Subject: Underwater vehicle for hull, quay and dam inspection

Hello,

We inspect ship hulls, quay walls and dam gates, in the sea and in fresh water, down to 500 m. We need a tethered inspection vehicle (an ROV) that films, scans with sonar, takes corrosion readings and picks up small objects. It must move in every direction and hold any attitude, because we look up under hulls and along sloping walls. We need at least 200 N of push ahead at a standstill.

Our surface unit gives 300 V DC, 11.5 A at most, rated 3,300 W. The 16 mm tether carries power and a fibre, and its socket has a 5/8-18 UNF thread. These instruments are to be carried:
- sonar, 240 mm long, 130 mm across, 2.6 kg
- camera, 198 mm long, 90 mm across, 1.8 kg
- two lamps, 72 mm across
- corrosion probe with a 32 mm body

The camera should look from level to 50° down without turning the vehicle. The gripper should open to 80 mm and hold with 80 N at full depth. We also want to add up to 12 kg of other equipment.

With its tools on, the vehicle is lowered level through a hatch of 1,000 by 750 mm, and it travels under a shelf 750 mm high. Ready to dive it may weigh 90 kg. The lifting point must take 1,400 N straight up, which allows for a jerk from the davit. Everything electrical must be IP68. Our crew must be able to change any failed motor unit on deck with hand tools.

We expect to take six a year. Our aim is €45,000 each for parts and labour, without the instruments, tether and surface unit. You would build them in your machining and welding shop. There is no budget for moulds or dies, and only two fitters are free for assembly.

Regards,
Head of subsea inspection

# The design

**What depth, hatch and davit ask**

At 500 m the sea presses with 1,025 × 9.81 × 500 = 5.0 MPa. That load sizes every dry space. The hatch sets the plan and the shelf sets the height. The davit load of 1,400 N is 1.8 times the weight of a 78 kg vehicle. At six a year without moulds or dies, the pieces we make have to come from bar, sheet, tube, foam block or a printer.

**Pushing every way on 3.3 kW**

Four level thrusters with one or two vertical ones would be cheaper, but they cannot hold roll and pitch as well. Four level and four vertical ones can. The vertical ones, however, would add nothing sideways. I therefore tilt the upper four by 45° and turn them 45° in plan, so each also gives half its thrust ahead or astern and half to the side. The lower four stand level, 30° off the centreline.

Each motor gives 0.55 N m at 12,000 rpm. The 4:1 planetary set makes that 2.2 N m at 3,000 rpm, against 2 N m rated at the propeller; the gears take 3 N m. Shaft power is 2 × 314 = 628 W. An ideal open disc of 0.0086 m² would give (2 × 1,025 × 0.0086 × 628²)^⅓ = 190 N. I count on two thirds, about 130 N. Ahead, the lower four then give 4 × 130 × cos 30° = 450 N. All eight together are capped at 10 A, or 3,000 W. That leaves 300 W for everything on 24 V, where instruments, lamps and gearmotors take about 140 W.

**Keeping 50 bar off the spinning seals**

A dry thruster would press its shaft seal with 50 bar while the shaft turns at 3,000 rpm. I fill the thrusters with oil instead. A sprung 33 mm piston in each nose follows the sea. Its spring gives 45 to 95 N and its O-ring drags with an estimated 35 N. Over 855 mm² the oil therefore stays 0.1 to 1.5 bar above the sea, and a leak goes outward first. The 9 mm stroke sweeps 7.7 cm³ for heat and loss.

The bodies are turned 6061-T6, 50 mm across. The tail joint, M45x1 behind a 46 mm seal bore, is used again at both ends of the gripper, so one set of gauges and one O-ring size serve all three. Propellers are printed in PA12, since a mould is ruled out.

**One dry housing, opened from both ends**

The electronics need a dry space. Two small cylinders would need wet plugs and cables between them. I use one 156 mm cylinder: a hub with a tube and a cap at each end. The sixteen sockets sit on two flats of the hub, so both tubes stay plain, and either slides off without disturbing these sockets.

In the tube, 140 mm inside, the hoop stress is 5 × 2 × 78² / (78² − 70²) = 51 MPa. The 20 mm cap rests on the tube's end, 142 mm inside, and sees 1.24 × 5 × (71/20)² = 78 MPa, and about twice that at the depth sensor's central hole. 6061-T6 yields near 275 MPa, so titanium would buy nothing here and would work against the cost aim. Zinc anodes on the stern cap protect the housing's aluminium beside the stainless cage.

**A cage that lets the jets out**

Plastic side plates would be cheaper than a tube cage, but the lower bow jets leave aft and outward and would strike them. The cage is 22 mm tube, bent, notched and welded. Its wall is 1.5 mm, and 3 mm in the two stringers under the upper float. The bow and stern rails and the stringers are duplex 1.4462, welded with 2209 filler, because the davit's load would bring 316 stringers close to their yield. The other tubes are 316. The same bow rail serves above and below, so the lower two are duplex as well. Every tube has vent holes, so it floods and drains. Printed pedestals carry the thrusters, and ordinary hose clamps hold them.

The lifting hoop is 10 mm rod on a 62 mm radius, with its feet held at the deck by two welded posts. As a fixed arch it bears 0.151 × 1,400 × 62 / 98 = 134 MPa at the crown. The bridge below it is 8 mm plate.

**Lift for sea, lake and payload**

Cast foam would need moulds, so both floats are routed from closed-cell foam block rated beyond 500 m, then sealed and painted. I estimate 76.4 litres displaced and 77.7 kg ready to dive. In the sea that leaves 76.4 × 1.025 − 77.7 = 0.6 kg of lift. For fresh water six of the eight steel side plates come off, which gives about 0.9 kg. Five trim plates move between two studs aft and four keel pockets to set pitch and roll.

**Looking down without turning**

Camera, sonar and lamps share one crossbar between the bow posts. Separate tilt units would need more rotary seals. The neighbours leave the bar 27° down and 43° up, so I clamp the camera 39° down and swivel it 22° inboard. Its line of sight then runs from 4° above level to 58° below.

In air the load is greatest near the upper stop. The sonar gives 2.6 × 9.81 × 0.065 = 1.7 N m, and camera and lamps bring it to about 2.3 N m. The gearmotor's 0.45 N m through a 40:1 worm at 30% efficiency gives 5.4 N m. The worm holds the bar without a brake.

**Gripping against the sea**

A hydraulic gripper would need a pump for one function. A 1.2 N m gearmotor on a Tr8x2 screw gives 2π × 0.3 × 1.2 / 0.002 = 1,130 N; I rate it at 1,100 N. At 500 m the sea pushes the 8 mm rod back with 250 N. With the jaws nearly shut, each tip gets (1,100 − 250) / 2 × 23 / 88 = 111 N before joint friction. The tips open to 101 mm.

**Plugs that cannot be swapped**

Motors, gears, bearings, seals, connectors and instruments are bought. The thrusters' 300 V plugs have a 15.5 mm shell with eight contacts and the 24 V plugs a 12.5 mm shell with six, so neither enters the other's socket. Cables are tied to posts and side rails. The crossbar's cables hang in free bights of 230 mm at each lamp, 510 at the sonar and 330 at the camera; the ends of travel ask 176, 460 and 270.

**Building and opening it**

1. Weld and polish the cage, and drill the float tabs after welding.
2. Build and fill the thrusters on the bench.
3. Clamp in the upper thrusters without their ducts, then bolt on the upper float.
4. Pass the upper ducts and propellers in through the float's slanted tunnels, 128 mm for a 118 mm duct.
5. Fit the lower float with the lower thrusters, gripper and probe, then the crossbar.
6. Pass the housing in last, through the stern, up onto its key, and hang it in two straps. It comes out first for service.

**Check against the brief**

- Hatch and shelf: met. About 900 mm from the gripper's tips to the lower rail's stern point, 670 over the clamps' screws, 645 high, against a hatch of 1,000 by 750 and a shelf at 750.
- Mass: met by estimate, 77.7 kg of the 90 allowed, or about 70 kg without instruments and gripper; to be weighed. With 12 kg of equipment in place of the 5.5 kg of plates it comes to 84.2 kg plus any foam, so that state must be weighed too.
- 500 m and IP68: to be tested under pressure. The worked pressure stresses stay below 60% of yield. The thrusters' drive modules sit in oil at 50 bar and need the test most.
- 200 N ahead: 450 N worked; to be tested in a tank.
- Every direction, any attitude: the layout gives all six freedoms. The centre of gravity lies an estimated 5 mm under the centre of buoyancy, so thrusters must hold about 4 N m on end. To be tested.
- Supply and tether: met, 300 V, 10 A for the thrusters and under 1 A for the rest, out of 11.5 A, and a 5/8-18 UNF socket for the 16 mm tether.
- Instruments: met; sonar, camera and lamps ride on the crossbar, the probe on the lower float. They are drawn at 240 by 130 mm, 198 by 90 mm, 72 mm and 32 mm, as asked.
- Camera view: met, 4° up to 58° down, where level to 50° is asked. At the lower stop a lamp clears the tilt housing by only about 2 mm, so the fitters must gauge that gap before the bar is driven.
- Gripper: opening met, 101 mm for 80. Force 111 N before friction, for 80; to be tested.
- 12 kg of equipment: met only in part. With all plates off and no lift left, the vehicle carries 5.4 kg of weight in sea water, which is 12 kg in air at a density of 1.85. In fresh water it carries 5.4 − 76.4 × 0.025 = 3.5 kg, which is 12 kg in air at a density of 1.41. A denser load must bring its own foam, fixed to the keel inserts. That foam isn't in the model yet; the need stays open until the buyer gives the load's weight in water and the slab is sized.
- Lifting point: 1,400 N worked; to be proof-loaded, and until then nobody should lift the vehicle by its hoop. At 1,400 N the 316 rod bears 134 MPa, which leaves 205 / 134 = 1.5 to its yield. Each stringer takes 700 N near mid-span; counted as free to turn at its ends, it reaches about 180 MPa at a strap-screw hole. The upper rails that hold the stringers' ends reach 350 × 223 / 464 = 168 MPa on the same count. In 316 tube, which yields at about 205 MPa, that would be too little for a load on a davit. Duplex 1.4462 yields at 450 MPa and leaves 450 / 180 = 2.5 in the stringers and 450 / 168 = 2.7 in the rails.
- Changing a motor unit: met with hand tools. Two hose clamps, a plug and the cable's ties free each of the lower four; the bow pair goes out ahead, with the crossbar off. The upper four need the housing, the hoop, their ducts and the upper float off first, which is the price of burying them.
- Cost: not costed, so €45,000 isn't shown; bought parts, material and shop hours must be priced before release. The assembly hours that six a year ask of two fitters aren't worked out either. Aluminium housings, printed propellers, shared sealed ends and hose clamps serve the cost aim.

design.py (build123d, millimetres) builds the pieces and their assembly, and ends with product, the parts list, where each made piece names the folder of its shop programs. Its other words: bodies: what moves as one, the first standing still; joins: how the copies of a body hold; joints: a tree, each at 0 in the pose drawn; stops: copies that meet at the end of a range; loops: pins that close a linkage; couples: gears, screws, belts and cables; springs: their two ends; cables: drawn only; order: each copy with the way it comes from, and how far; show: about six seconds of the product at work; yearly: how many are made in a year; spec: the ratings, loads, sizes and flows of such a product; drives: what moves each axis; tools: tool points with their payload; balances: it walks, flies, swims or balances; unit: two parts of one bought reducer or screw. Part 1 of 5:

FILE: design.py
"""Inspection class ROV with eight vectored thrusters. The bow is toward -y."""

import functools
import math
from typing import NamedTuple

from build123d import *


def sin(degrees):
    return math.sin(math.radians(degrees))


def cos(degrees):
    return math.cos(math.radians(degrees))


def tan(degrees):
    return math.tan(math.radians(degrees))


class Gearmotor(NamedTuple):
    """Its case and its mounting face."""

    d: float
    length: float
    pilot: float
    shaft: float
    screw: float
    screws: int
    circle: float


class Connector(NamedTuple):
    """Its shell, its locking sleeve and its circle of contacts."""

    shell: float
    sleeve: float
    contacts: int
    circle: float


SIDES = (-1, 1)
DOWN, UP = (0, 0, -1), (0, 0, 1)
COARSE = {2: 0.4, 2.5: 0.45, 3: 0.5, 4: 0.7, 5: 0.8, 6: 1, 8: 1.25, 10: 1.5}  # ISO 261 pitches
CLEAR = {2: 2.2, 2.5: 2.7, 3: 3.4, 4: 4.5, 5: 5.5, 6: 6.6, 8: 9, 10: 11}  # clearance holes
SUNK = 2.24  # ISO 10642 head over thread diameter
LEAD_IN = 0.5
PLAY = 0.06  # on the diameter of a sealed spigot
TIGHT = 0.08  # on the diameter of a pressed piece
SNUG = 0.015  # on the seat of a dowel
SLIP = 0.02  # on the seat of a bearing that is pushed in by hand
BONDED = 0.04  # on the diameter of a seat with retaining compound
LIP_SQUEEZE = 1.2  # on the diameter of a seal's lip
WASHER_T = 1.6
MOTOR_PILOT_L, MOTOR_SHAFT_END = 2, 19

# Cage
TUBE_D, TUBE_WALL, BEND_R = 22, 1.5, 55
TUBE_R = TUBE_D / 2
RAIL_X, BOW_Y, BOW_ANGLE, STERN_Y = 316, 410, 15, 302
LOW_RAIL_Z, SIDE_RAIL_Z, TOP_RAIL_Z = 64, 360, 462
POST_Y = 230
NOTCH = 5  # a notched end stops this short of the other tube's axis
VENT_D, VENT_FROM_END, POST_VENT_AT, STRINGER_VENT_YS = 5, 60, 17, (-340, 275)  # every tube floods and drains through holes at its top and bottom
STRINGER_X, STRINGER_WALL = 93, 3
SPACER_D, SPACER_HOLE_D = 12, 12.2  # welded through the stringers under the float's bolts
STRINGER_BOW = BOW_Y - STRINGER_X * tan(BOW_ANGLE)
TAB_T, TAB_W, TAB_L, TAB_X, TAB_YS = 4, 30, 34, 288, (-180, 60, 260)
SIDE_TAB_T, SIDE_TAB_W, SIDE_TAB_Y, SIDE_TAB_Z = 3, 20, 243, 28
SIDE_TAB_GAP, SHIM_D, THICK_WASHER = 3, 18, (6.4, 17, 3)  # room for the float's skin and the cage's scatter; shims fill what is left
TAB_HOLE_D, SIDE_TAB_HOLE_D = 10, 9  # wide holes, drilled after welding from a template of the float
LUG_T, LUG_W, LUG_DROP, LUG_PAST = 6, 36, 15, 8
BRIDGE_Y, BRIDGE_Z, BRIDGE_W, BRIDGE_T, BRIDGE_R, BRIDGE_FOOT = -45, 520, 40, 8, 16, 455
EYE_W, EYE_REACH, EYE_D, EYE_BOND = 24, 34, 10, 20  # tether eye
HOOP_D, HOOP_R, HOOP_Z, HOOP_LEG, HOOP_THREAD = 10, 62, 578, 81, 20
HOOP_COLLAR_D, HOOP_COLLAR_BORE, HOOP_COLLAR_L = 16, 10.2, 7
HOOP_POST_D, HOOP_POST_BORE, HOOP_POST_HOLE_D, HOOP_WELD_ROOM = 20, 10.5, 21, (32, 6)  # they carry the hoop's feet at the deck
GUARD_D, GUARD_R, GUARD_LEG = 6, 44, 19

FLOAT_INSET = 2
FLOAT_X = RAIL_X - FLOAT_INSET
TOP_FLOAT_Z, TOP_FLOAT_H, TOP_EDGE_R, UNDER_EDGE_R = TOP_RAIL_Z + TUBE_R, 97, 10, 6
DECK_Z = TOP_FLOAT_Z + TOP_FLOAT_H
LOW_FLOAT_H, LOW_EDGE_R, RUNNER_EDGE_R = LOW_RAIL_Z - TUBE_R, 4, 10
RELIEF_X0, RELIEF_X1, RELIEF_H, RELIEF_R = 22, 268, 6, 5
POCKET_R = 11
CHANNEL_W, CHANNEL_H, CHANNEL_Y0, CHANNEL_Y1 = 136, 36, -345, 262
CROSS_POCKET_W, CROSS_POCKET_PLAY = 244, 4
TUNNEL_D = 128
PORT_D, PORT_YS, COVER_D, COVER_T, COVER_SCREW_R, COVER_HOLE_D = 64, (-340, 215), 104, 3, 44, 18
TOP_BOLT_YS = (-290, 245)
SLEEVE_D, SLEEVE_BORE, SLEEVE_FLANGE_D, SLEEVE_FLANGE_T, SLEEVE_SEAT_D, SLEEVE_SINK = 16, 8.5, 28, 4, 30, 16
PLATE_L, PLATE_T, PLATE_SET, PLATE_Y, PLATE_SCREW = 200, 6, 4, 122, 86
TOP_PLATE_H, TOP_PLATE_Z, LOW_PLATE_H, LOW_PLATE_Z = 50, 519, 32, 30
INSERTS = {4: (8, 12), 6: (12, 20)}  # bonded inserts: thread, outside, length
BOND = 0.2  # glue line round an insert
# The side plates set the lift, and lie about the centre of buoyancy: for fresh water the four upper and the two forward lower ones come off.
# The trim plates set pitch and roll at constant lift: they move between two studs aft, which hold any number up to four, and four pockets in the keel
TRIM_AT, TRIM_L, TRIM_W, TRIM_T, TRIM_SCREW, TRIM_PLATES = (62, 330), 120, 64, 8, 40, 4
TRIM_STUD_L, TRIM_STUD_IN = 65, 17
KEEL_AT, KEEL_FLOOR, KEEL_PLAY, KEEL_R = (200, 285), 10, 3, 6  # the pockets' inserts also take a skid or a payload's slab of foam
FENDER_W, FENDER_H, FENDER_T, FENDER_Y, FENDER_Z = 28, 38, 8, 402, 21

# Sealed ends of the 50 mm pods: M45x1 behind a 46 mm seal bore
POD_D, POD_SEAL_D, POD_THREAD, POD_PITCH = 50, 46, 45, 1
POD_R = POD_D / 2
SEAL_BORE_L, MOUTH_THREAD_END, MOUTH_L, MOUTH_RELIEF_D = 7, 15.5, 18, 45.4
RING_CORD, RING_GROOVE_D, RING_AT, RING_GROOVE_W = 1.5, 43.6, 2, 2
SPIGOT_LAND, SPIGOT_THREAD_AT, SPIGOT_L, SPIGOT_RELIEF_D = 6, 8, 15, 43.4

# Thruster, along z toward the propeller, from the duct's inlet
DUCT_D, DUCT_EXIT_D, DUCT_BORE, DUCT_L, DUCT_BAND = 118, 115, 110, 55, 12
TUBE_NOSE, TUBE_TAIL, NOSE_RING_T, NOSE_RING_D = -162, -30, 3, 50.6
NOSE_SHOULDER = TUBE_NOSE - NOSE_RING_T
DOME_Z, DOME_R, NOSE_TIP, NOSE_CONE, PIN_D, PIN_TIP = -178, 24, -206, 45, 6, -217
SEAM_Z, SEAM_W, SEAM_DEPTH = -137, 1, 0.3
NOSE_PILOT_D, NOSE_PILOT_L, NOSE_SCREW_AT, NOSE_SCREW_ANGLES = 45, 8.5, 5, (30, 150, 270)  # the nose is pushed straight on, so its leads don't twist
NOSE_SEAL_D, NOSE_GROOVE_D, NOSE_GROOVE_AT, NOSE_BORE, NOSE_STEP = 44, 41.6, 11, 34, -181
# The sprung piston sweeps 7.7 cm3: as filled, 2.6 are left for heat and 5.1 are the reserve. Its spring gives 45 to 95 N against 35 N that its O-ring
# drags at break-out, so the oil stays 0.1 to 1.5 bar above the sea over the whole stroke, and 0.5 at least as filled
COMPENSATOR_D, COMPENSATOR_STROKE, RESERVE_STROKE, SEA_PORT_D, SEA_PORT_R = 33, 9, 6, 2, 5.2
PISTON_T, PISTON_PLAY, PISTON_EDGE, PISTON_CORD, PISTON_GROOVE_D, PISTON_GROOVE_W = 5, 0.1, 0.4, 2, 29.6, 2.4
SPRING_TIP_D, SPRING_D, SPRING_WIRE, SPRING_FREE, SPRING_ROOM_D, SPRING_MOUTH_D, SPRING_FLOOR = 14, 30, 2.2, 25.5, 15, 31, -203.5  # conical, its coils nest
WIRE_GUARD_T, OIL_HOLE_D, OIL_HOLE_R, OIL_HOLES = 1, 1.2, 6, 6  # it stops the piston and keeps the cores from it
GUARD_RING_D, GUARD_RING_T, GUARD_RING_W, GUARD_RING_LUG, GUARD_RING_GAP = 35.7, 1.5, 3, 5.4, 9  # DIN 472 34, its gap at the penetrator
BOOT_Z, BOOT_SEAT, BOOT_D, BOOT_TIP_D, BOOT_L, BOOT_THREAD, BOOT_STUD = -175, 23, 18, 10, 68, 10, 7
FILL_ANGLE, FILL_SEAT, FILL_SEAT_D, FILL_SEAL_T = 90, 23, 9, 1
SHIELD_D, SHIELD_FACE, SHIELD_BACK, SHIELD_RIM, SHIELD_RIM_D, SHIELD_RIM_BORE = 43.5, -132, -140, -145, 38, 22
STATOR_D, STATOR_BORE, STATOR_Z0, STATOR_Z1, STATOR_STOP_D = 42, 24, -122, -78, 38
MAGNETS_D, MAGNETS_Z0, MAGNETS_Z1 = 23, -121, -79
WEB_Z0, WEB_Z1, WEB_BORE, OIL_WAY_D, OIL_WAY_R = -74, -66, 13, 4, 13
MOTOR_BEARING = (8, 16, 5)  # 688
WAVE_SPRING, WAVE_GAP = (13, 15.8, 0.8), 0.6  # it preloads both bearings and takes up the lengths
THRUST_BEARING, THRUST_Z = (10, 22, 10), -4  # 3900
SHAFT_D, ROTOR_END, SUN_SHAFT_D, SUN_SHAFT_END, FLAT = 10, -139, 6, -57, 0.5
GEAR_RATIO, GEAR_D, GEAR_BORE, GEAR_L, SUN_D, CARRIER_HUB_D = 4, 42, 35, 18, 12, 16
DRIVE_END_D, DRIVE_END_Z0, DRIVE_END_Z1, DRIVE_FLAT = 8, -53, -43, 1
CARRIER_FLOAT = 0.2  # the carrier floats on two flats and centres itself on its planets
COLLAR_D, COLLAR_L, CLIP_D, CLIP_T, CLIP_ROOM_D, CLIP_ROOM_L = 12, 2, 8, 1, 18, 3  # DIN 6799 8
RETAINER_D, RETAINER_T, RETAINER_LUG = 23, 1, 4.2  # DIN 472 22, on the collar's side of the bearing, where its lugs have room
LIP_SEAL = (10, 19, 7)
TRACK_END, TRACK_CHROME = 14, 0.025  # the seal's track is plunge-ground free of lead, hard-chromed to 900 HV and polished
TAIL_CONE_Z, TAIL_ROOM_D, TAIL_WALL_BORE = -24, 30, 16
SPIDER_Z, SPIDER_T, SPIDER_HUB_D, SPIDER_ARMS = 1, 10, 35, 3
SPIDER_BORE, SPIDER_SCREW_R = 23, 14.5  # its screws are reached from behind, also down a tunnel of the float
ARM_W, ARM_PAD_W, ARM_PAD_L, ARM_FILLET = 3.5, 7, 12, 3.5
PROP_Z0, PROP_Z1, PROP_HUB_D, PROP_D, PROP_PITCH, BLADES, BLADE_Z = 14, 44, 30, 108.6, 95, 6, 29
BLADE_ROWS = [(12, 19, 3.6, 0), (24, 23, 3, 0), (36, 28, 2.4, 1.5), (46, 31, 2, 4), (57, 27, 1.6, 8)]  # radius, chord, thickness, skew
PROP_SHAFT_END, DRIVE_PIN_D, DRIVE_PIN_L, DRIVE_PIN_Z = 39.5, 3, 20, 16
BOARD_T, ENCODER_BOARD_D, ENCODER_SCREW_R, WIRE_WAY_D, WIRE_WAY_R = 1.6, 37, 14, 6, 15
MODULE_D, MODULE_L, MODULE_SOCKET, MODULE_EARTH_AT = 33.8, 19, (7, 20, 4), (-8, -8)  # its metal case is cooled by the nose across 0.1 of oil
DRIVE_PLUG, DRIVE_PLUG_Y, PHASE_PLUG_Y, SLACK_R = (7, 12, 5), -4, 6, 11.5
PEDESTAL_BASE_D, PEDESTAL_BASE_T, PEDESTAL_SCREW, BLADE_L, TALL_BLADE_T, SHORT_BLADE_T = 62, 6, 21, 36, 13, 20
SADDLE_L, SADDLE_W, SADDLE_BACK, SADDLE_R, CLAMP_AT = 64, 26, 29, 3, 26
BAND_W, BAND_T = 9, 0.6

# Where the thrusters stand
LOW_Z, LOW_TOE, LOW_SADDLE = 168, 30, -76
BOW_DUCT, STERN_DUCT, TOP_DUCT = (240, -140), (167, 265), (165, 180, 520)
TOP_PLAN, TOP_RISE, TOP_SADDLE = 45, 45, -120
BOW_BOOT_ROLL, STERN_BOOT_ROLL, TOP_BOOT_ROLL = 42, 25, 50
TALL_H = LOW_Z - LOW_FLOAT_H
SHORT_H = (RAIL_X - TOP_DUCT[0]) * cos(TOP_PLAN) - (POST_Y - TOP_DUCT[1]) * sin(TOP_PLAN) - TUBE_R - LUG_T
LUG_REACH = (RAIL_X - TOP_DUCT[0]) * sin(TOP_PLAN) + (POST_Y - TOP_DUCT[1]) * cos(TOP_PLAN) + TOP_SADDLE * cos(TOP_RISE)

# Electronics housing, along z from the middle of its hub
HOUSING_Y, HOUSING_Z, HOUSING_D, HOUSING_BORE = -40, 428, 156, 140
HUB_L, HUB_BORE, HOUSING_TUBE_L, CAP_T, CAP_EDGE_R = 120, 112, 210, 20, 8  # lengths
JOINT_L, JOINT_SCREW_AT, JOINT_SCREW_ANGLES = 30, 9, (30, 150, 270)  # all but the bow cap's lowest screw
JOINT_PILOT_D, JOINT_PILOT_L = 142, 12  # the O-rings pass the screw holes untouched
JOINT_CORD, JOINT_GROOVE_D, JOINT_GROOVE_W, JOINT_GROOVES = 2.5, 136, 3, (15, 22)
CAP_AT = HUB_L / 2 + HOUSING_TUBE_L
HUB_FLAT, HUB_TURN, SOCKET_ROW, SOCKET_ZS = 73.5, 225, 13, (39, 13, -13, -39)
SOCKET_THREAD, SOCKET_PITCH, SOCKET_STUD, PLUG_L = 11.11, 1.27, 12, 62  # 7/16-20 UNF
# 300 V and 24 V connectors differ in shell, sleeve and contacts, so that neither plug enters the other's socket
POWER, SIGNAL = Connector(15.5, 21.5, contacts=8, circle=10), Connector(12.5, 18.5, contacts=6, circle=6.5)
PORT_PLATE_W, PORT_PLATE_L, PORT_PLATE_T, PORT_PLATE_CORNER, PORT_PLATE_EDGE_R = 80, 118, 12, 6, 3
PORT_HOLE_D, PORT_SCREW_AT, CLIP_SCREW_AT = 23, 26, (30, 5)
CONTACT_D, CONTACT_L, SHELL_L = 1.5, 8, 20
TETHER_THREAD, TETHER_PITCH, TETHER_STUD, TETHER_DROP, TETHER_PLUG_L = 15.88, 1.411, 19, 30, 120  # 5/8-18 UNF
SENSOR_THREAD, VENT_THREAD, VENT_DROP, PULLER_X = 10, 8, 15, 13
ANODE_D, ANODE_T, ANODE_X = 36, 14, 42
EARTH_AT, BOND_RISE, EARTH_LUG_T, EARTH_LUG_L = (26, -30), 22, 0.8, 16
HUB_EARTH_R, HUB_EARTH_ANGLES = 62, (90, 50, 130, 70, 110)  # one stud for the incoming lead, and one for each two thrusters
KEY_D, KEY_L, KEY_HOLE_D, KEY_HOLE_L = 20, 14, 20.5, 9  # it keeps the housing from sliding and rolling
LEAK_PROBE, LEAK_DROP = (10, 12, 3), 63
COUPLER, COUPLER_X, COUPLER_Z = (10, 9, 24), 38, 86  # 70 short of the stern cap's floor: room for a plug and the fibre's bend
FIBRE_PLUG, FIBRE_PLUG_L, FIBRE_D = (5, 5, 14), 35, 2  # LC plug with its boot
DIODE_AT, DIODE, DIODE_SCREW = (-17.5, -44), (16, 21, 5), 19  # TO-247, under the power board; the tray takes its 11 W
DIODE_PITCH, DIODE_LEG, DIODE_LEG_RUN, DIODE_HOLE_D = 10.9, (1.2, 0.6), 4, 1.5
POD_LUG_T, POD_LUG_REACH, POD_LUG_H = 0.5, 5, 6
SADDLE_YS, HOUSING_SADDLE_T, HOUSING_SADDLE_W, HOUSING_SADDLE_FOOT = (-255, 70), 20, 216, 4
STRAP_W, STRAP_T, STRAP_R, STRAP_END, LINER_T, LINER_SQUEEZE = 20, 3, 3, 105, 3, 0.3
TRAY_W, TRAY_L, TRAY_T, EAR_W, EAR_H, EAR_L, EAR_HOLE = 127, 146, 8, 13, 26, 12, (57, -19)  # it leads the converter's heat into the hub, at under 1 K/W
TRAY_MIDDLE, STANDOFF_L = 79, 18
BOARD_W, BOARD_L, BOARD_HOLES = 104, 126, (47, 58)
BRICK_W, BRICK_L, BRICK_HOLES, CONVERTER_H, MULTIPLEXER_H = 61, 117, (25.4, 53), 25, 22  # full-brick outline

# Crossbar
BAR_Z, BAR_WALL, BAR_X0, BAR_X1, BAR_BOLT_X, BAR_SEAT_L = 280, 3.5, -251, 293, -242, 30
TILT_DOWN, TILT_UP = 27, 43  # the range that the neighbours leave free
BRACKET_BACK, BRACKET_T, BRACKET_L, BRACKET_DROP, BRACKET_LUG_W, BRACKET_LUG_L = 21, 14, 72, 22.5, 48, 24
BRACKET_SCREW, BRACKET_BAND, BRACKET_GROOVE_W, BRACKET_GROOVE_H = 17, 27.5, 10, 1.2
BRACKET_X = RAIL_X - BRACKET_BACK
PIVOT_T, PIVOT_R, PIVOT_DROP, BUSH_D, BUSH_FLANGE_D, BUSH_FLANGE_T, WET_PLAY = 20, 24, 33, 26, 32, 2, 0.15
GEARBOX_R, GEARBOX_FORE, GEARBOX_AFT, GEARBOX_DROP, GEARBOX_T, GEARBOX_CORNER = 31, 16, 42, 45, 38, 2  # its front slopes back, clear of the lamp at the lower stop
CHAMBER_FLOOR, JOURNAL_D, JOURNAL_SEAT_D, JOURNAL_FLOOR, THRUST_WASHER = 8, 10, 12, 2, (4, 9.5, 1)
WORM_RATIO, WORM_DROP, WORM_Z, WORM_D, WHEEL_D, WHEEL_W, WHEEL_BORE = 40, 25, 19, 10, 39.6, 10, 12  # module 1
WORM_BORE, WORM_BORE_END, WORM_BUSH = 13, -12, (6, 8, 6)
TILT_MOTOR = Gearmotor(22, 70, pilot=12, shaft=4, screw=2, screws=3, circle=17)
ADAPTER_D, ADAPTER_T, ADAPTER_BORE, DOWEL_D, DOWEL_L, DOWEL_R = 28.8, 4.2, 4.5, 2, 6, 12
CAN_D, CAN_BORE, CAN_L, CAN_THREAD, CAN_STUD, CAN_WALL, CAN_GROOVE_D = 36, 26, 92, 30, 9, 14, 30.6
CAN_SEAL_D, CAN_SEAL_L, CAN_LEAD_IN, CAN_ROOM_L, POT_WAY, POT_WAY_D = 33, 5, 0.8, 18, 8.5, 3
COVER_SPIGOT, COVER_FLANGE, GEARBOX_SCREW_R, STOP_BORE, STOP_D, STOP_H, STOP_HEAD, STOP_NUT = 7, 5, 27, 25, 42, 14, 4.5, 4.2
STUB_D, STUB_END, STUB_COLLAR_D, COVER_BUSH, COVER_SEAL, POT = 16, 69, 22, (16, 18, 7), (16, 24, 5), (10, 26, 5)
CLAMP_L, CLAMP_W, CLAMP_H, CLAMP_GAP, CLAMP_SCREW = 48, 30, 19, 1, 17
REAR_CLAMP_Z = 181
STRIP_W, STRIP_T, STRIP_CORNER = 30, 4, 3
SONAR_X, SONAR_PITCH, SONAR_D, SONAR_HEAD_D, SONAR_FACE_D = -37, 3, 104, 130, 82
SONAR_FACE, SONAR_HEAD, SONAR_BACK, SONAR_BANDS, SONAR_STRIP = 135, 32, -105, (-45, -85), (24, -95)
CAMERA_X, CAMERA_PITCH, CAMERA_SWIVEL, CAMERA_D, CAMERA_BEZEL_D, CAMERA_WINDOW_D = 142, 39, 22, 82, 90, 76
CAMERA_FACE, CAMERA_BEZEL, CAMERA_BACK, CAMERA_BAND, CAMERA_STRIP = 126, 92, -72, 37, (60, -50)
CAMERA_SOCKET_DROP = 18  # toward the bar, so that its cable passes under the upper thruster
LAMP_X, LAMP_AHEAD, LAMP_RISE, LAMP_D, LAMP_BACK_D, LAMP_L, LAMP_FACE_D, LAMP_HOOD = 240, 34, 14, 72, 58, 44, 54, 7
LAMP_SOCKET_RISE, LAMP_SCREW_X, LAMP_SCREW_RISES = 24, 18, (16, 28)
LAMP_CLAMP_T, LAMP_CLAMP_BACK, LAMP_CLAMP_TOP, LAMP_CLAMP_DROP, PINCH_DROP, SLIT = 12, 16, 34, 25, 18, 3.2

# Gripper, along z toward the tips, from the jaws' pivots
GRIPPER_AT, GRIPPER_YAW = (-141, -390), 12
BLOCK_ZS, BLOCK_T, BLOCK_R, BLOCK_EDGE, BLOCK_SLIT, BLOCK_FILLET = (-126, -280), 25, 31, 8, 6.2, 3.5
BLOCK_PINCH, BLOCK_FOOT = (-33, 20), (41, -24)  # where its two screws bear; the inboard one lies low, under the sonar
JAW_X, JAW_T, JAW_L, JAW_ROOT_R, JAW_OPEN, JAW_WIDEST = 9, 16, 88, 8, 12, 34
EAR_AT, EAR_R, PIVOT_D, LINK_L, LINK_W, LINK_T = (23, -1), 6.5, 6, 42, 12, 2
JAW_BUSH_D, EAR_BUSH_L, EAR_FLANGE_D, EAR_FLANGE_T = 8, 10, 12, 1  # plastic bushes part the jaws from the screws and links
YOKE_W, YOKE_H, YOKE_BACK, YOKE_FRONT, YOKE_CORNER = 34, 25, -76, 9, 8
YOKE_FLANGE_D, YOKE_FLANGE_T, YOKE_SCREWS = 48, 6, (9, 16.5)
YOKE_PILOT_D, YOKE_PILOT_L = 18, 3
YOKE_JAW_SLOT, YOKE_GUIDE_Z0, YOKE_GUIDE_Z1, SLIDE_PLAY = -17, -67, -22, 0.2
CROSSHEAD_W, CROSSHEAD_H, CROSSHEAD_FRONT, CROSSHEAD_BACK, CROSSHEAD_R = 12, 26.6, 5.5, -18, 3.5
HEAD_SHOULDER, HEAD_ROOM_D, GRIPPER_BORE = -106, 30, 43
ROD_D, ROD_STUD, ROD_SEAL_Z, ROD_SEAL, ROD_BUSH = 8, 10, -79, (8, 14, 5), (8, 16, 12)  # at 500 m the sea pushes this rod in with 250 N
ROD_PIN_AT, ROD_PIN_L, BUSH_RING_D, BUSH_RING_LUG = 5, 24, 16.8, 3.8  # DIN 472 16 behind the bush
ROD_BELL_D, ROD_BELL_Z0, ROD_BELL_Z1, ROD_HOLLOW_D, ROD_HOLLOW_END, NUT_D, NUT_L = 20, -107, -146, 8.5, -112, 14, 14
ROD_FLANGE_D, ROD_FLANGE_T, BUFFER_BORE, BUFFER_L = 29, 3, 23, 8  # opening ends on the buffer, 8 short of the screw's collar
LEAD_D, LEAD, LEAD_TIP, LEAD_COLLAR_Z, LEAD_END = 8, 2, -127, -169, -189  # Tr8x2
MOUNT_STEP, MOUNT_BACK, MOUNT_ROOM_D, FLANGE_Z = -166, -191, 18, -195
FLANGE_SEAT_D, MOTOR_WAY_D, MOTOR_WAY_L = 42, 33, 10  # the flange drops through the wider bore into a short seat
FLANGE_DOWEL_R, FLANGE_DOWEL_ANGLE, FLANGE_DOWEL_L = 18.7, 225, 8  # it takes the motor's 1.2 N m with 64 N
GRIPPER_MOTOR = Gearmotor(32, 90, pilot=16, shaft=6, screw=3, screws=4, circle=26)
GRIPPER_TUBE_END, GRIPPER_CAP_T, GRIPPER_CAP_BORE = -305, 14, 36

# Corrosion probe
PROBE_Y, PROBE_Z, PROBE_D, PROBE_BACK, PROBE_COLLAR_D, PROBE_COLLAR_L = -347, 100, 32, -150, 58, 16
PROBE_CONE_D, PROBE_CONE_L, PROBE_TIP_D, PROBE_TIP_L = 46, 34, 10, 16
PROBE_MOUNT_W, PROBE_MOUNT_T, PROBE_ARCH_DROP, PROBE_SCREW_X, PROBE_SCREW_DROP, PROBE_SEAT_D = 90, 25, 8, 28, 15, 13

# Cables
THRUSTER_CABLE_D, DEVICE_CABLE_D, TILT_CABLE_D, TETHER_D, WIRE_D, CORE_D, TIE_W, TIE_T = 7, 6, 9, 16, 2.5, 1.5, 4, 1
PEDESTAL_TIE_Z, PEDESTAL_TIE_SLANT, PEDESTAL_TIE_FLAT = 24, 30, 16  # it holds the probe's coil of cable out of the bow propeller
PROBE_TIE_Z, PROBE_TIE_ANGLE = -130, -40  # the coil's second tie


# ---------------------------------------------------------------- features

BELOW, ABOVE = (Align.CENTER, Align.CENTER, Align.MAX), (Align.CENTER, Align.CENTER, Align.MIN)


def cut(size=LEAD_IN):
    return chamfer, size


def arc(radius):
    return fillet, radius


def outline(points, plane=Plane.XY):
    """A closed outline; a third item on a point breaks or rounds that corner."""
    turn = sum(a[0] * b[1] - b[0] * a[1] for a, b in zip(points, points[1:] + points[:1]))
    with BuildSketch(plane) as sketch:
        Polygon(*[p[:2] for p in (points if turn > 0 else points[::-1])], align=None)
        for x, y, *edge in points:
            for treat, size in edge:
                treat(sketch.vertices().sort_by_distance((x, y, 0))[0], size)
    return sketch.sketch


def half_section(points):
    """The half section of a round piece, from (diameter, z) points."""
    return outline([(d / 2, *rest) for d, *rest in points], Plane.XZ)


class Bore(NamedTuple):
    """A drilled hole: its mouth, its way, and its depth at full diameter."""

    at: tuple
    along: tuple
    d: float
    depth: float
    thread: float = 0
    pitch: float = 0
    sink: float = 0
    reamed: bool = False


def tapped(at, along, d, thread, depth=None, pitch=None):
    pitch = pitch or COARSE[d]
    return Bore(at, along, d, depth or thread + 3 * pitch, thread, pitch)


def sunk(at, along, screw, depth):
    return Bore(at, along, CLEAR[screw], depth, sink=SUNK * screw)


def holes(bores):
    """The rooms that these holes take, each with its drill's point."""
    rooms = []
    for b in bores:
        core = b.d - b.pitch if b.depth > b.thread else b.d
        mouth = [(b.sink, 1), (b.sink, 0), (b.d, (b.d - b.sink) / 2)] if b.sink else [(b.d, 0)]
        step = [(b.d, -b.thread), (core, -b.thread)] if core < b.d else []
        points = [(0, mouth[0][1]), *mouth, *step, (core, -b.depth), (0, -b.depth - 0.3 * core)]
        face = Face(Wire.make_polygon([(d / 2, 0, z) for d, z in points]))
        rooms.append(Solid.revolve(face, 360, Axis.Z).moved(Plane(b.at, z_dir=-Vector(b.along)).location))
    return rooms


def radial(radius, angle, z):
    """Mouth and way of a hole that is drilled toward the z axis."""
    return (radius * cos(angle), radius * sin(angle), z), (-cos(angle), -sin(angle), 0)


def motor_screws(motor):
    return [(motor.circle / 2 * cos(a), motor.circle / 2 * sin(a)) for a in range(0, 360, 360 // motor.screws)]


def seat(b, lift=0):
    """Where a screw stands in this hole."""
    return Plane(b.at, z_dir=-Vector(b.along)).location * Pos(0, 0, lift)


def thread(male, d, pitch, z0, z1, x=0, y=0):
    return {"male": male, "d": d, "pitch": pitch, "from": [x, y, z0], "to": [x, y, z1]}


def thread_of(b):
    return {"male": False, "d": b.d, "pitch": b.pitch, "from": list(b.at), "to": list(Vector(b.at) + Vector(b.along) * b.thread)}


def pod_mouth(z, way):
    """Seal bore, thread and relief, from a tube's end inward."""
    return [(POD_SEAL_D, z, cut()), (POD_SEAL_D, z + way * SEAL_BORE_L), (POD_THREAD, z + way * (SEAL_BORE_L + LEAD_IN)),
            (POD_THREAD, z + way * MOUTH_THREAD_END), (MOUTH_RELIEF_D, z + way * MOUTH_THREAD_END), (MOUTH_RELIEF_D, z + way * MOUTH_L)]


def pod_spigot(z, way):
    """O-ring groove, relief and thread, from the tube's end face to the spigot's tip."""
    land = POD_SEAL_D - PLAY
    return [(land, z + way * RING_AT), (RING_GROOVE_D, z + way * RING_AT), (RING_GROOVE_D, z + way * (RING_AT + RING_GROOVE_W)),
            (land, z + way * (RING_AT + RING_GROOVE_W)), (land, z + way * SPIGOT_LAND, cut()), (SPIGOT_RELIEF_D, z + way * SPIGOT_LAND),
            (SPIGOT_RELIEF_D, z + way * SPIGOT_THREAD_AT), (POD_THREAD, z + way * SPIGOT_THREAD_AT), (POD_THREAD, z + way * SPIGOT_L, cut(0.7))]


def mouth_thread(z, way):
    return thread(False, POD_THREAD, POD_PITCH, z + way * (SEAL_BORE_L + LEAD_IN), z + way * MOUTH_THREAD_END)


def spigot_thread(z, way):
    return thread(True, POD_THREAD, POD_PITCH, z + way * SPIGOT_L, z + way * SPIGOT_THREAD_AT)


def wrapped(circles, gap=0):
    """The outline of a band drawn tight round these (x, y, radius), given anticlockwise."""
    circles = [(Vector(x, y), r + gap) for x, y, r in circles]
    normals = []
    for (a, ra), (b, rb) in zip(circles, circles[1:] + circles[:1]):
        normals.append(math.degrees(math.atan2((b - a).Y, (b - a).X) - math.acos((ra - rb) / (b - a).length)))
    with BuildSketch() as sketch:
        with BuildLine():
            for k, ((a, ra), (b, rb)) in enumerate(zip(circles, circles[1:] + circles[:1])):
                out = Vector(cos(normals[k]), sin(normals[k]))
                CenterArc(a, ra, normals[k - 1], (normals[k] - normals[k - 1]) % 360)
                Line(a + out * ra, b + out * rb)
        make_face()
    return sketch.sketch


# ---------------------------------------------------------------- places

class Thruster(NamedTuple):
    """frame: z toward the propeller, -y toward the pedestal."""

    frame: Location
    boot: float
    strut: float
    saddle: float
    height: float


def thruster(origin, axis, foot, boot, strut, saddle, height):
    plane = Plane(origin, x_dir=axis.cross(foot), z_dir=axis)
    angle = lambda v: math.degrees(math.atan2(v.dot(plane.y_dir), v.dot(plane.x_dir)))
    return Thruster(plane.location, angle(boot), angle(strut), saddle, height)


def low_thruster(side, duct, toe, roll):
    down, out = Vector(0, 0, -1), Vector(side * cos(toe), -sin(toe), 0)
    axis = Vector(side * sin(toe), cos(toe), 0)
    return thruster((side * duct[0], duct[1], LOW_Z), axis, down, down * cos(roll) + out * sin(roll), -out, LOW_SADDLE, TALL_H)


def top_thruster(side, end):
    out, foot = Vector(side * sin(TOP_PLAN), end * cos(TOP_PLAN), 0), Vector(side * cos(TOP_PLAN), -end * sin(TOP_PLAN), 0)
    axis, down = Vector(0, 0, sin(TOP_RISE)) - out * cos(TOP_RISE), Vector(0, 0, -cos(TOP_RISE)) - out * sin(TOP_RISE)
    boot = down * cos(TOP_BOOT_ROLL) + foot * sin(TOP_BOOT_ROLL)
    return thruster((side * TOP_DUCT[0], end * TOP_DUCT[1], TOP_DUCT[2]), axis, foot, boot, -down, TOP_SADDLE, SHORT_H)


def aimed(x, pitch):
    """On the crossbar: z forward and this far down, y up."""
    return Plane((x, -POST_Y, BAR_Z), x_dir=(1, 0, 0), z_dir=(0, -cos(pitch), -sin(pitch))).location


def on_bar(x):
    """On the crossbar: z along it, x aft, y up."""
    return Plane((x, -POST_Y, BAR_Z), x_dir=(0, 1, 0), z_dir=(1, 0, 0)).location


def point(place, x=0, y=0, z=0):
    return (place * Pos(x, y, z)).position


def heading(place, x=0, y=0, z=0):
    return point(place, x, y, z) - place.position


# Thrusters 1 to 4 are the lower ones, 5 to 8 the upper ones; bow first, -x first.
THRUSTERS = [*(low_thruster(s, BOW_DUCT, LOW_TOE, BOW_BOOT_ROLL) for s in SIDES),
             *(low_thruster(s, STERN_DUCT, -LOW_TOE, STERN_BOOT_ROLL) for s in SIDES),
             *(top_thruster(s, end) for end in SIDES for s in SIDES)]
RIGHT_HANDED, LEFT_HANDED = (1, 4, 5, 8), (2, 3, 6, 7)
GRIPPER = Plane((*GRIPPER_AT, LOW_FLOAT_H + SHORT_H), x_dir=(cos(GRIPPER_YAW), -sin(GRIPPER_YAW), 0), z_dir=(-sin(GRIPPER_YAW), -cos(GRIPPER_YAW), 0)).location
PODS = [(t.frame * Pos(0, 0, t.saddle), t.height) for t in THRUSTERS]
PEDESTALS = [pod * Pos(0, -height, 0) * Rot(-90, 0, 0) for pod, height in PODS]
DECK_PEDESTALS = PEDESTALS[:4]
BLOCKS = [GRIPPER * Pos(0, 0, z) for z in BLOCK_ZS]
HOUSING_ENDS = [Plane((0, HOUSING_Y, HOUSING_Z), x_dir=(-end, 0, 0), z_dir=(0, end, 0)).location for end in SIDES]
HUB = HOUSING_ENDS[0] * Rot(0, 0, HUB_TURN)
HUB_FLATS = [Plane(Vector(out) * HUB_FLAT, x_dir=low, z_dir=out).location for out, low in (((1, 0, 0), (0, 1, 0)), ((0, 1, 0), (1, 0, 0)))]  # on the hub: z outward, x downhill
GEARBOX = on_bar(-BRACKET_X)
WORM_AXIS = GEARBOX * Pos(0, -WORM_DROP, WORM_Z) * Rot(0, 90, 0)
SONAR_CLAMP, CAMERA_CLAMP = aimed(SONAR_X, SONAR_PITCH) * Rot(0, 0, 180), aimed(CAMERA_X, CAMERA_PITCH)
SONAR = SONAR_CLAMP * Pos(0, CLAMP_H + STRIP_T + SONAR_D / 2, 0)
CAMERA = CAMERA_CLAMP * Rot(0, -CAMERA_SWIVEL, 0) * Pos(0, CLAMP_H + STRIP_T + CAMERA_D / 2, 0)
LAMPS = [aimed(s * LAMP_X, 0) * Pos(0, LAMP_RISE, LAMP_AHEAD) for s in SIDES]
PROBE = Plane((0, PROBE_Y, PROBE_Z), x_dir=(1, 0, 0), z_dir=(0, -1, 0)).location


def ear(opening):
    """The right jaw's link pin, across and along the gripper, with the jaw this many degrees open."""
    across, along = EAR_AT
    return JAW_X + across * cos(opening) + along * sin(opening), along * cos(opening) - across * sin(opening)


def crosshead_z(opening):
    across, along = ear(opening)
    return along - math.sqrt(LINK_L**2 - across**2)


CROSSHEAD_Z = crosshead_z(JAW_OPEN)
ROD_SHOULDER = CROSSHEAD_Z + CROSSHEAD_BACK
LINK_ANGLE = math.degrees(math.asin(ear(JAW_OPEN)[0] / LINK_L))
EAR_LOW, EAR_HIGH = CROSSHEAD_H / 2, CROSSHEAD_H / 2 + LINK_T + SLIDE_PLAY / 2


# ---------------------------------------------------------------- cage

CORNER_Y = BOW_Y - RAIL_X * tan(BOW_ANGLE)
BOW_RAIL_PATH = [(-RAIL_X, 0), (-RAIL_X, -CORNER_Y), (0, -BOW_Y), (RAIL_X, -CORNER_Y), (RAIL_X, 0)]
STERN_RAIL_PATH = [(RAIL_X, 0), (RAIL_X, STERN_Y), (-RAIL_X, STERN_Y), (-RAIL_X, 0)]
RAIL_VENTS = [Bore((s * RAIL_X, 0, -TUBE_R), UP, VENT_D, TUBE_D) for s in SIDES]


def rail_vents(way):
    return [b._replace(at=(b.at[0], way * VENT_FROM_END, b.at[2])) for b in RAIL_VENTS]


def rail(path, way):
    with BuildPart() as part:
        with BuildLine():
            FilletPolyline(*path, radius=BEND_R)
        with BuildSketch(Plane((*path[0], 0), z_dir=(0, way, 0))):
            Circle(TUBE_R)
            Circle(TUBE_R - TUBE_WALL, mode=Mode.SUBTRACT)
        sweep()
        add(holes(rail_vents(way)), mode=Mode.SUBTRACT)
    return part.part


def make_bow_rail():
    return rail(BOW_RAIL_PATH, -1)


def make_stern_rail():
    return rail(STERN_RAIL_PATH, 1)


POST_SPAN, SIDE_RAIL_SPAN, STRINGER_SPAN = TOP_RAIL_Z - LOW_RAIL_Z, 2 * POST_Y, STRINGER_BOW + STERN_Y


def tube_vent(x):
    return Bore((x, TUBE_R, 0), (0, -1, 0), VENT_D, 2 * TUBE_WALL)


def notched_tube(span, bores, wall=TUBE_WALL, skew=0):
    """A tube along x between the axes of two others; the first of them leans by skew."""
    with BuildPart() as part:
        with BuildSketch(Plane.YZ):
            Circle(TUBE_R)
            Circle(TUBE_R - wall, mode=Mode.SUBTRACT)
        extrude(amount=span - NOTCH)
        split(bisect_by=Plane((NOTCH / cos(skew), 0, 0), z_dir=(cos(skew), 0, -sin(skew))))
        with Locations(Rot(0, skew, 0), Pos(span, 0, 0)):
            Cylinder(TUBE_R, 2 * TUBE_D, mode=Mode.SUBTRACT)
        add(holes(bores), mode=Mode.SUBTRACT)
    return part.part


POST_HOLES = [tube_vent(x) for x in (POST_VENT_AT, POST_SPAN - POST_VENT_AT)]
SIDE_RAIL_HOLES = [Bore((x, 0, TUBE_R), DOWN, VENT_D, TUBE_D) for x in (VENT_FROM_END / 2, SIDE_RAIL_SPAN - VENT_FROM_END / 2)]
STRINGER_HOLES = [Bore((STRINGER_BOW + y, TUBE_R, 0), (0, -1, 0), d, TUBE_D)
                  for d, ys in ((SPACER_HOLE_D, TOP_BOLT_YS), (CLEAR[6], SADDLE_YS), (VENT_D, STRINGER_VENT_YS)) for y in ys]


def make_post():
    return notched_tube(POST_SPAN, POST_HOLES)


def make_side_rail():
    return notched_tube(SIDE_RAIL_SPAN, SIDE_RAIL_HOLES)


def make_stringer():
    return notched_tube(STRINGER_SPAN, STRINGER_HOLES, STRINGER_WALL, BOW_ANGLE)


def make_bolt_spacer():
    with BuildPart() as part:
        Cylinder(SPACER_D / 2, TUBE_D)
        Hole(CLEAR[8] / 2)
    return part.part


TAB_REACH = RAIL_X - TAB_X - math.sqrt(TUBE_R**2 - (TUBE_R - TAB_T) ** 2)
TAB_HOLE, SIDE_TAB_HOLE = Bore((0, 0, 0), UP, TAB_HOLE_D, TAB_T), Bore((0, 0, SIDE_TAB_T), DOWN, SIDE_TAB_HOLE_D, SIDE_TAB_T)


def make_float_tab():
    with BuildPart() as part:
        extrude(outline([(TAB_REACH, -TAB_W / 2), (TAB_REACH, TAB_W / 2), (TAB_REACH - TAB_L, TAB_W / 2, arc(10)), (TAB_REACH - TAB_L, -TAB_W / 2, arc(10))]), TAB_T)
        add(holes([TAB_HOLE]), mode=Mode.SUBTRACT)
    return part.part


SIDE_TAB_RISE = LOW_FLOAT_H - SIDE_TAB_Z


def make_side_tab():
    """Its screw lies on the origin, the rail along its upper edge."""
    with BuildPart() as part:
        with BuildSketch():
            Rectangle(SIDE_TAB_W, SIDE_TAB_RISE, align=(Align.CENTER, Align.MIN))
            Circle(SIDE_TAB_W / 2)
        extrude(amount=SIDE_TAB_T)
        add(holes([SIDE_TAB_HOLE]), mode=Mode.SUBTRACT)
    return part.part


LUG_HOLES = [tapped((s * PEDESTAL_SCREW * sin(TOP_RISE), s * PEDESTAL_SCREW * cos(TOP_RISE), LUG_T), (0, 0, -1), 6, LUG_T, LUG_T) for s in SIDES]


def make_thruster_lug():
    with BuildPart() as part:
        end, corner = LUG_REACH + LUG_PAST - 3, LUG_W / 2 - 3
        extrude(wrapped([(0, 0, PEDESTAL_BASE_D / 2), (end, -LUG_DROP - corner, 3), (end, -LUG_DROP + corner, 3)]), LUG_T)
        add(holes(LUG_HOLES), mode=Mode.SUBTRACT)
    return part.part


BRIDGE_X, BRIDGE_LEG = STRINGER_X + TUBE_R, BRIDGE_Z - BRIDGE_FOOT
KEY_TAP = tapped((0, 0, 0), DOWN, 6, BRIDGE_T, BRIDGE_T)


def make_lifting_bridge():
    """Its top face lies on z = 0."""
    with BuildPart() as part:
        inner, outer = BRIDGE_X, BRIDGE_X + BRIDGE_T
        half = [(inner, -BRIDGE_T, arc(BRIDGE_R)), (inner, -BRIDGE_LEG), (outer, -BRIDGE_LEG), (outer, 0, arc(BRIDGE_R + BRIDGE_T))]
        extrude(outline(half + [(-x, *rest) for x, *rest in half[::-1]], Plane.XZ), BRIDGE_W / 2, both=True)
        with Locations(*[(s * HOOP_R, 0, 0) for s in SIDES]):
            Hole(CLEAR[HOOP_D] / 2)
        add(holes([KEY_TAP]), mode=Mode.SUBTRACT)
    return part.part


EYE_TAP = tapped((EYE_BOND, 0, LUG_T), (0, 0, -1), 4, LUG_T, LUG_T)


def make_tether_eye():
    """The stern rail passes through the origin; the tether pulls along x."""
    with BuildPart() as part:
        with BuildSketch():
            with Locations((EYE_REACH, 0)):
                Rectangle(EYE_REACH - NOTCH, EYE_W, align=(Align.MAX, Align.CENTER))
                Circle(EYE_W / 2)
                Circle(EYE_D / 2, mode=Mode.SUBTRACT)
            Circle(TUBE_R, mode=Mode.SUBTRACT)
        extrude(amount=LUG_T)
        add(holes([EYE_TAP]), mode=Mode.SUBTRACT)
    return part.part


def hoop(d, radius, leg):
    """A U of rod in the xz plane, its legs' ends on z = 0."""
    with BuildPart() as part:
        with BuildLine(Plane.XZ):
            Line((-radius, 0), (-radius, leg))
            ThreePointArc((-radius, leg), (0, leg + radius), (radius, leg))
            Line((radius, leg), (radius, 0))
        with BuildSketch():
            with Locations((-radius, 0)):
                Circle(d / 2)
        sweep()
    return part.part


def make_lifting_hoop():
    return hoop(HOOP_D, HOOP_R, HOOP_LEG)


HOOP_POST_L = DECK_Z - BRIDGE_Z


def make_hoop_post():
    with BuildPart() as part:
        Cylinder(HOOP_POST_D / 2, HOOP_POST_L, align=ABOVE)
        Hole(HOOP_POST_BORE / 2)
    return part.part


def make_hoop_collar():
    with BuildPart() as part:
        Cylinder(HOOP_COLLAR_D / 2, HOOP_COLLAR_L, align=ABOVE)
        Hole(HOOP_COLLAR_BORE / 2)
    return part.part


def make_outer_guard_hoop():
    return hoop(GUARD_D, GUARD_R, GUARD_LEG)


def make_inner_guard_hoop():
    return hoop(GUARD_D, GUARD_R, GUARD_LEG - GUARD_D)


def make_guard_plate():
    with BuildPart() as part:
        Cylinder(COVER_D / 2, COVER_T, align=ABOVE)
        Hole(PORT_D / 2)
        with PolarLocations(COVER_SCREW_R, 4):
            Hole(CLEAR[4] / 2)
        with PolarLocations(GUARD_R, 4, 45):
            Hole((GUARD_D + 0.3) / 2)
    return part.part


def make_port_cover():
    with BuildPart() as part:
        Cylinder(COVER_D / 2, COVER_T, align=ABOVE)
        Hole(COVER_HOLE_D / 2)
        with PolarLocations(COVER_SCREW_R, 4):
            Hole(CLEAR[4] / 2)
    return part.part


# ---------------------------------------------------------------- floats

def float_plan(stern):
    """The rails' line, set in a little; stern: cut straight aft."""
    radius, bow = arc(BEND_R - FLOAT_INSET), BOW_Y - FLOAT_INSET / cos(BOW_ANGLE)
    corner = bow - FLOAT_X * tan(BOW_ANGLE)
    aft = [(FLOAT_X, STERN_Y - FLOAT_INSET), (-FLOAT_X, STERN_Y - FLOAT_INSET)] if stern else [(FLOAT_X, corner), (0, bow), (-FLOAT_X, corner)]
    return outline([(*p, radius) for p in [(-FLOAT_X, -corner), (0, -bow), (FLOAT_X, -corner), *aft]])


def insert_hole(at, along, size):
    d, length = INSERTS[size]
    return Bore(tuple(at), along, d + BOND, length)


def plate_holes(z):
    return [insert_hole((s * (FLOAT_X - PLATE_SET), end * PLATE_Y + k * PLATE_SCREW, z), (-s, 0, 0), 6) for s in SIDES for end in SIDES for k in SIDES]

def plate_recesses():
    with BuildSketch() as sketch:
        with GridLocations(2 * (FLOAT_X - PLATE_SET + 2 * POCKET_R), 2 * PLATE_Y, 2, 2):
            RectangleRounded(4 * POCKET_R, PLATE_L + 2 * POCKET_R, POCKET_R)
    return sketch.sketch


def housing_channel():
    with BuildSketch() as sketch:
        with Locations((0, (CHANNEL_Y0 + CHANNEL_Y1) / 2)):
            RectangleRounded(CHANNEL_W, CHANNEL_Y1 - CHANNEL_Y0, POCKET_R)
    return sketch.sketch


def cross_pockets():
    with BuildSketch() as sketch:
        for y, width in ((BRIDGE_Y, BRIDGE_W), *((y, HOUSING_SADDLE_T) for y in SADDLE_YS)):
            with Locations((0, y)):
                RectangleRounded(CROSS_POCKET_W, width + CROSS_POCKET_PLAY, POCKET_R)
    return sketch.sketch


TOP_RECESS_H, LOW_RECESS_Z = TOP_PLATE_Z + TOP_PLATE_H / 2 + 1 - TOP_FLOAT_Z, LOW_PLATE_Z - LOW_PLATE_H / 2 - 1
FENDER_SEAT_H = FENDER_Z + FENDER_H / 2 + 1
TOP_BOLTS = [(s * STRINGER_X, y) for y in TOP_BOLT_YS for s in SIDES]
LOW_BOLTS = [(s * TAB_X, y) for s in SIDES for y in TAB_YS]
TOP_PLATE_HOLES, LOW_PLATE_HOLES = plate_holes(TOP_PLATE_Z - TOP_FLOAT_Z), plate_holes(LOW_PLATE_Z)
COVER_HOLES = [insert_hole((COVER_SCREW_R * cos(a), y + COVER_SCREW_R * sin(a), TOP_FLOAT_H), DOWN, 4) for y in PORT_YS for a in range(0, 360, 90)]
TOP_THROUGH_HOLES = [Bore((*p, 0), UP, SLEEVE_D + BOND, TOP_FLOAT_H - SLEEVE_SINK) for p in TOP_BOLTS]
HOOP_HOLES = [Bore((s * HOOP_R, BRIDGE_Y, TOP_FLOAT_H), DOWN, HOOP_POST_HOLE_D, HOOP_POST_L) for s in SIDES]
LOW_THROUGH_HOLES = [Bore((*p, LOW_FLOAT_H), DOWN, SLEEVE_D + BOND, LOW_FLOAT_H - SLEEVE_SINK) for p in LOW_BOLTS]
DECK_HOLES = [*(insert_hole(point(p, s * PEDESTAL_SCREW), DOWN, 6) for p in DECK_PEDESTALS for s in SIDES),
              *(insert_hole(point(block, x, -SHORT_H), DOWN, 6) for block in BLOCKS for x, _ in (BLOCK_PINCH, BLOCK_FOOT)),
              *(insert_hole((s * PROBE_SCREW_X, PROBE_Y, LOW_FLOAT_H), DOWN, 6) for s in SIDES)]
TRIM_HOLES = [insert_hole((TRIM_AT[0] + s * TRIM_SCREW, TRIM_AT[1], LOW_FLOAT_H), DOWN, 6) for s in SIDES]
KEEL_STATIONS = [(s * KEEL_AT[0], end * KEEL_AT[1]) for end in SIDES for s in SIDES]
KEEL_HOLES = [insert_hole((x + s * TRIM_SCREW, y, KEEL_FLOOR), UP, 6) for x, y in KEEL_STATIONS for s in SIDES]
FENDER_HOLE = insert_hole((0, -FENDER_Y, FENDER_Z), (0, 1, 0), 6)
SIDE_TAB_HOLES = [insert_hole((s * FLOAT_X, end * SIDE_TAB_Y, SIDE_TAB_Z), (-s, 0, 0), 6) for s in SIDES for end in SIDES]
TUNNELS = [Pos(0, 0, -TOP_FLOAT_Z) * t.frame for t in THRUSTERS[4:]]


def make_upper_float():
    with BuildPart() as part:
        extrude(float_plan(stern=True), TOP_FLOAT_H)
        fillet(part.edges().group_by(Axis.Z)[-1], TOP_EDGE_R)
        fillet(part.edges().group_by(Axis.Z)[0], UNDER_EDGE_R)
        extrude(plate_recesses(), TOP_RECESS_H, mode=Mode.SUBTRACT)
        extrude(housing_channel(), CHANNEL_H, mode=Mode.SUBTRACT)
        extrude(cross_pockets(), BRIDGE_Z - TOP_FLOAT_Z, mode=Mode.SUBTRACT)
        with Locations(*TUNNELS):
            Cylinder(TUNNEL_D / 2, 3 * TOP_FLOAT_H, mode=Mode.SUBTRACT)
        with Locations(*[(0, y, 0) for y in PORT_YS]):
            Hole(PORT_D / 2)
        with Locations(*[(*p, TOP_FLOAT_H) for p in TOP_BOLTS]):
            Cylinder(SLEEVE_SEAT_D / 2, SLEEVE_SINK, align=BELOW, mode=Mode.SUBTRACT)
        with Locations(*[(*b.at[:2], BRIDGE_Z - TOP_FLOAT_Z) for b in HOOP_HOLES]):
            Cylinder(HOOP_WELD_ROOM[0] / 2, HOOP_WELD_ROOM[1], align=ABOVE, mode=Mode.SUBTRACT)
        add(holes(TOP_THROUGH_HOLES + HOOP_HOLES + COVER_HOLES + TOP_PLATE_HOLES), mode=Mode.SUBTRACT)
    return part.part


def keel_pockets():
    with BuildSketch() as sketch:
        with Locations(*KEEL_STATIONS):
            RectangleRounded(TRIM_L + 2 * KEEL_PLAY, TRIM_W + 2 * KEEL_PLAY, KEEL_R)
    return sketch.sketch


def make_lower_float():
    with BuildPart() as part:
        extrude(float_plan(stern=False), LOW_FLOAT_H)
        fillet(part.edges().group_by(Axis.Z)[-1], LOW_EDGE_R)
        fillet(part.edges().group_by(Axis.Z)[0], RUNNER_EDGE_R)
        for s in SIDES:
            relief = [(s * RELIEF_X0, -1), (s * RELIEF_X1, -1), (s * RELIEF_X1, RELIEF_H, arc(RELIEF_R)), (s * RELIEF_X0, RELIEF_H, arc(RELIEF_R))]
            extrude(outline(relief, Plane.XZ), BOW_Y, both=True, mode=Mode.SUBTRACT)
        extrude(Plane.XY.offset(LOW_RECESS_Z) * plate_recesses(), LOW_FLOAT_H, mode=Mode.SUBTRACT)
        extrude(keel_pockets(), KEEL_FLOOR, mode=Mode.SUBTRACT)
        with Locations((0, -FENDER_Y, 0)):
            Box(4 * FENDER_W, 2 * FENDER_T, FENDER_SEAT_H, align=(Align.CENTER, Align.MAX, Align.MIN), mode=Mode.SUBTRACT)
        with Locations(*[(*p, 0) for p in LOW_BOLTS]):
            Cylinder(SLEEVE_SEAT_D / 2, SLEEVE_SINK, align=ABOVE, mode=Mode.SUBTRACT)
        add(holes(LOW_THROUGH_HOLES + DECK_HOLES + TRIM_HOLES + KEEL_HOLES + LOW_PLATE_HOLES + SIDE_TAB_HOLES + [FENDER_HOLE]), mode=Mode.SUBTRACT)
    return part.part


def float_sleeve(length):
    """Its flange stands on z = 0."""
    with BuildPart() as part:
        revolve(half_section([(SLEEVE_BORE, SLEEVE_FLANGE_T), (SLEEVE_FLANGE_D, SLEEVE_FLANGE_T), (SLEEVE_FLANGE_D, 0), (SLEEVE_D, 0),
                              (SLEEVE_D, -length, cut()), (SLEEVE_BORE, -length)]))
    return part.part


def make_long_sleeve():
    return float_sleeve(TOP_FLOAT_H - SLEEVE_SINK)


def make_short_sleeve():
    return float_sleeve(LOW_FLOAT_H - SLEEVE_SINK)


SIDE_PLATE_HOLES = [sunk((s * PLATE_SCREW, 0, PLATE_T), DOWN, 6, PLATE_T) for s in SIDES]
TRIM_PLATE_HOLES = [sunk((s * TRIM_SCREW, 0, TRIM_T), DOWN, 6, TRIM_T) for s in SIDES]
FENDER_HOLES = [sunk((0, 0, FENDER_T), DOWN, 6, FENDER_T)]


def plate(length, width, thickness, bores):
    with BuildPart() as part:
        with BuildSketch():
            RectangleRounded(length, width, 2)
        extrude(amount=thickness)
        add(holes(bores), mode=Mode.SUBTRACT)
    return part.part


def make_upper_side_plate():
    return plate(PLATE_L, TOP_PLATE_H, PLATE_T, SIDE_PLATE_HOLES)


def make_lower_side_plate():
    return plate(PLATE_L, LOW_PLATE_H, PLATE_T, SIDE_PLATE_HOLES)


def make_trim_plate():
    return plate(TRIM_L, TRIM_W, TRIM_T, TRIM_PLATE_HOLES)


def make_bow_fender():
    return plate(FENDER_W, FENDER_H, FENDER_T, FENDER_HOLES)


# ---------------------------------------------------------------- thruster

MOTOR_SEAT = (MOTOR_BEARING[1] + SLIP, MOTOR_BEARING[2])
MOTOR_TUBE_THREADS = [mouth_thread(TUBE_TAIL, -1)]
MOTOR_TUBE_HOLES = [*(sunk(*radial(POD_R, a, TUBE_NOSE + NOSE_SCREW_AT), 3, (POD_D - NOSE_PILOT_D) / 2 + 1) for a in NOSE_SCREW_ANGLES),
                    *(Bore((0, s * OIL_WAY_R, WEB_Z1), DOWN, OIL_WAY_D, WEB_Z1 - WEB_Z0) for s in SIDES)]


def make_motor_tube():
    """The seat of the end shield is masked in anodising: it carries the earth."""
    (seat_d, seat_l), pilot_end, seam_d = MOTOR_SEAT, TUBE_NOSE + NOSE_PILOT_L + LEAD_IN, POD_D - 2 * SEAM_DEPTH
    with BuildPart() as part:
        revolve(half_section([
            (POD_D, TUBE_TAIL, cut(0.3)), (POD_D, SEAM_Z + SEAM_W), (seam_d, SEAM_Z + SEAM_W), (seam_d, SEAM_Z), (POD_D, SEAM_Z), (POD_D, TUBE_NOSE, cut(0.3)),
            (NOSE_PILOT_D, TUBE_NOSE, cut()), (NOSE_PILOT_D, pilot_end), (NOSE_SEAL_D, pilot_end + 1.5), (NOSE_SEAL_D, TUBE_NOSE + MOUTH_L),
            (SHIELD_D, TUBE_NOSE + MOUTH_L + 1), (SHIELD_D, SHIELD_FACE), (STATOR_D + PLAY, SHIELD_FACE), (STATOR_D + PLAY, STATOR_Z1),
            (STATOR_STOP_D, STATOR_Z1), (STATOR_STOP_D, WEB_Z0), (seat_d, WEB_Z0, cut(0.3)), (seat_d, WEB_Z0 + seat_l), (WEB_BORE, WEB_Z0 + seat_l),
            (WEB_BORE, WEB_Z1), (GEAR_D + BONDED, WEB_Z1), (GEAR_D + BONDED, TUBE_TAIL - MOUTH_L, cut()), *pod_mouth(TUBE_TAIL, -1)[::-1]]))
        add(holes(MOTOR_TUBE_HOLES), mode=Mode.SUBTRACT)
    return part.part


BOOT_HOLE = tapped(*radial(BOOT_SEAT, 0, BOOT_Z), BOOT_THREAD, BOOT_STUD + 1, BOOT_STUD + 1, 1)
FILL_HOLE = tapped(*radial(FILL_SEAT, FILL_ANGLE, BOOT_Z), 4, 8, 8)
SEA_PORTS = [Bore((0, s * SEA_PORT_R, NOSE_TIP), UP, SEA_PORT_D, SPRING_FLOOR - NOSE_TIP) for s in SIDES]
NOSE_HOLES = [tapped(*radial((NOSE_PILOT_D - PLAY) / 2, a, TUBE_NOSE + NOSE_SCREW_AT), 3, 3.2, 4) for a in NOSE_SCREW_ANGLES]
PIN_BORE, NOSE_MOUTH = PIN_D + 2 * PISTON_PLAY, TUBE_NOSE + SPIGOT_L
COMPENSATOR_FLOOR, GUARD_RING_Z = NOSE_STEP - PISTON_T - COMPENSATOR_STROKE, NOSE_STEP + WIRE_GUARD_T
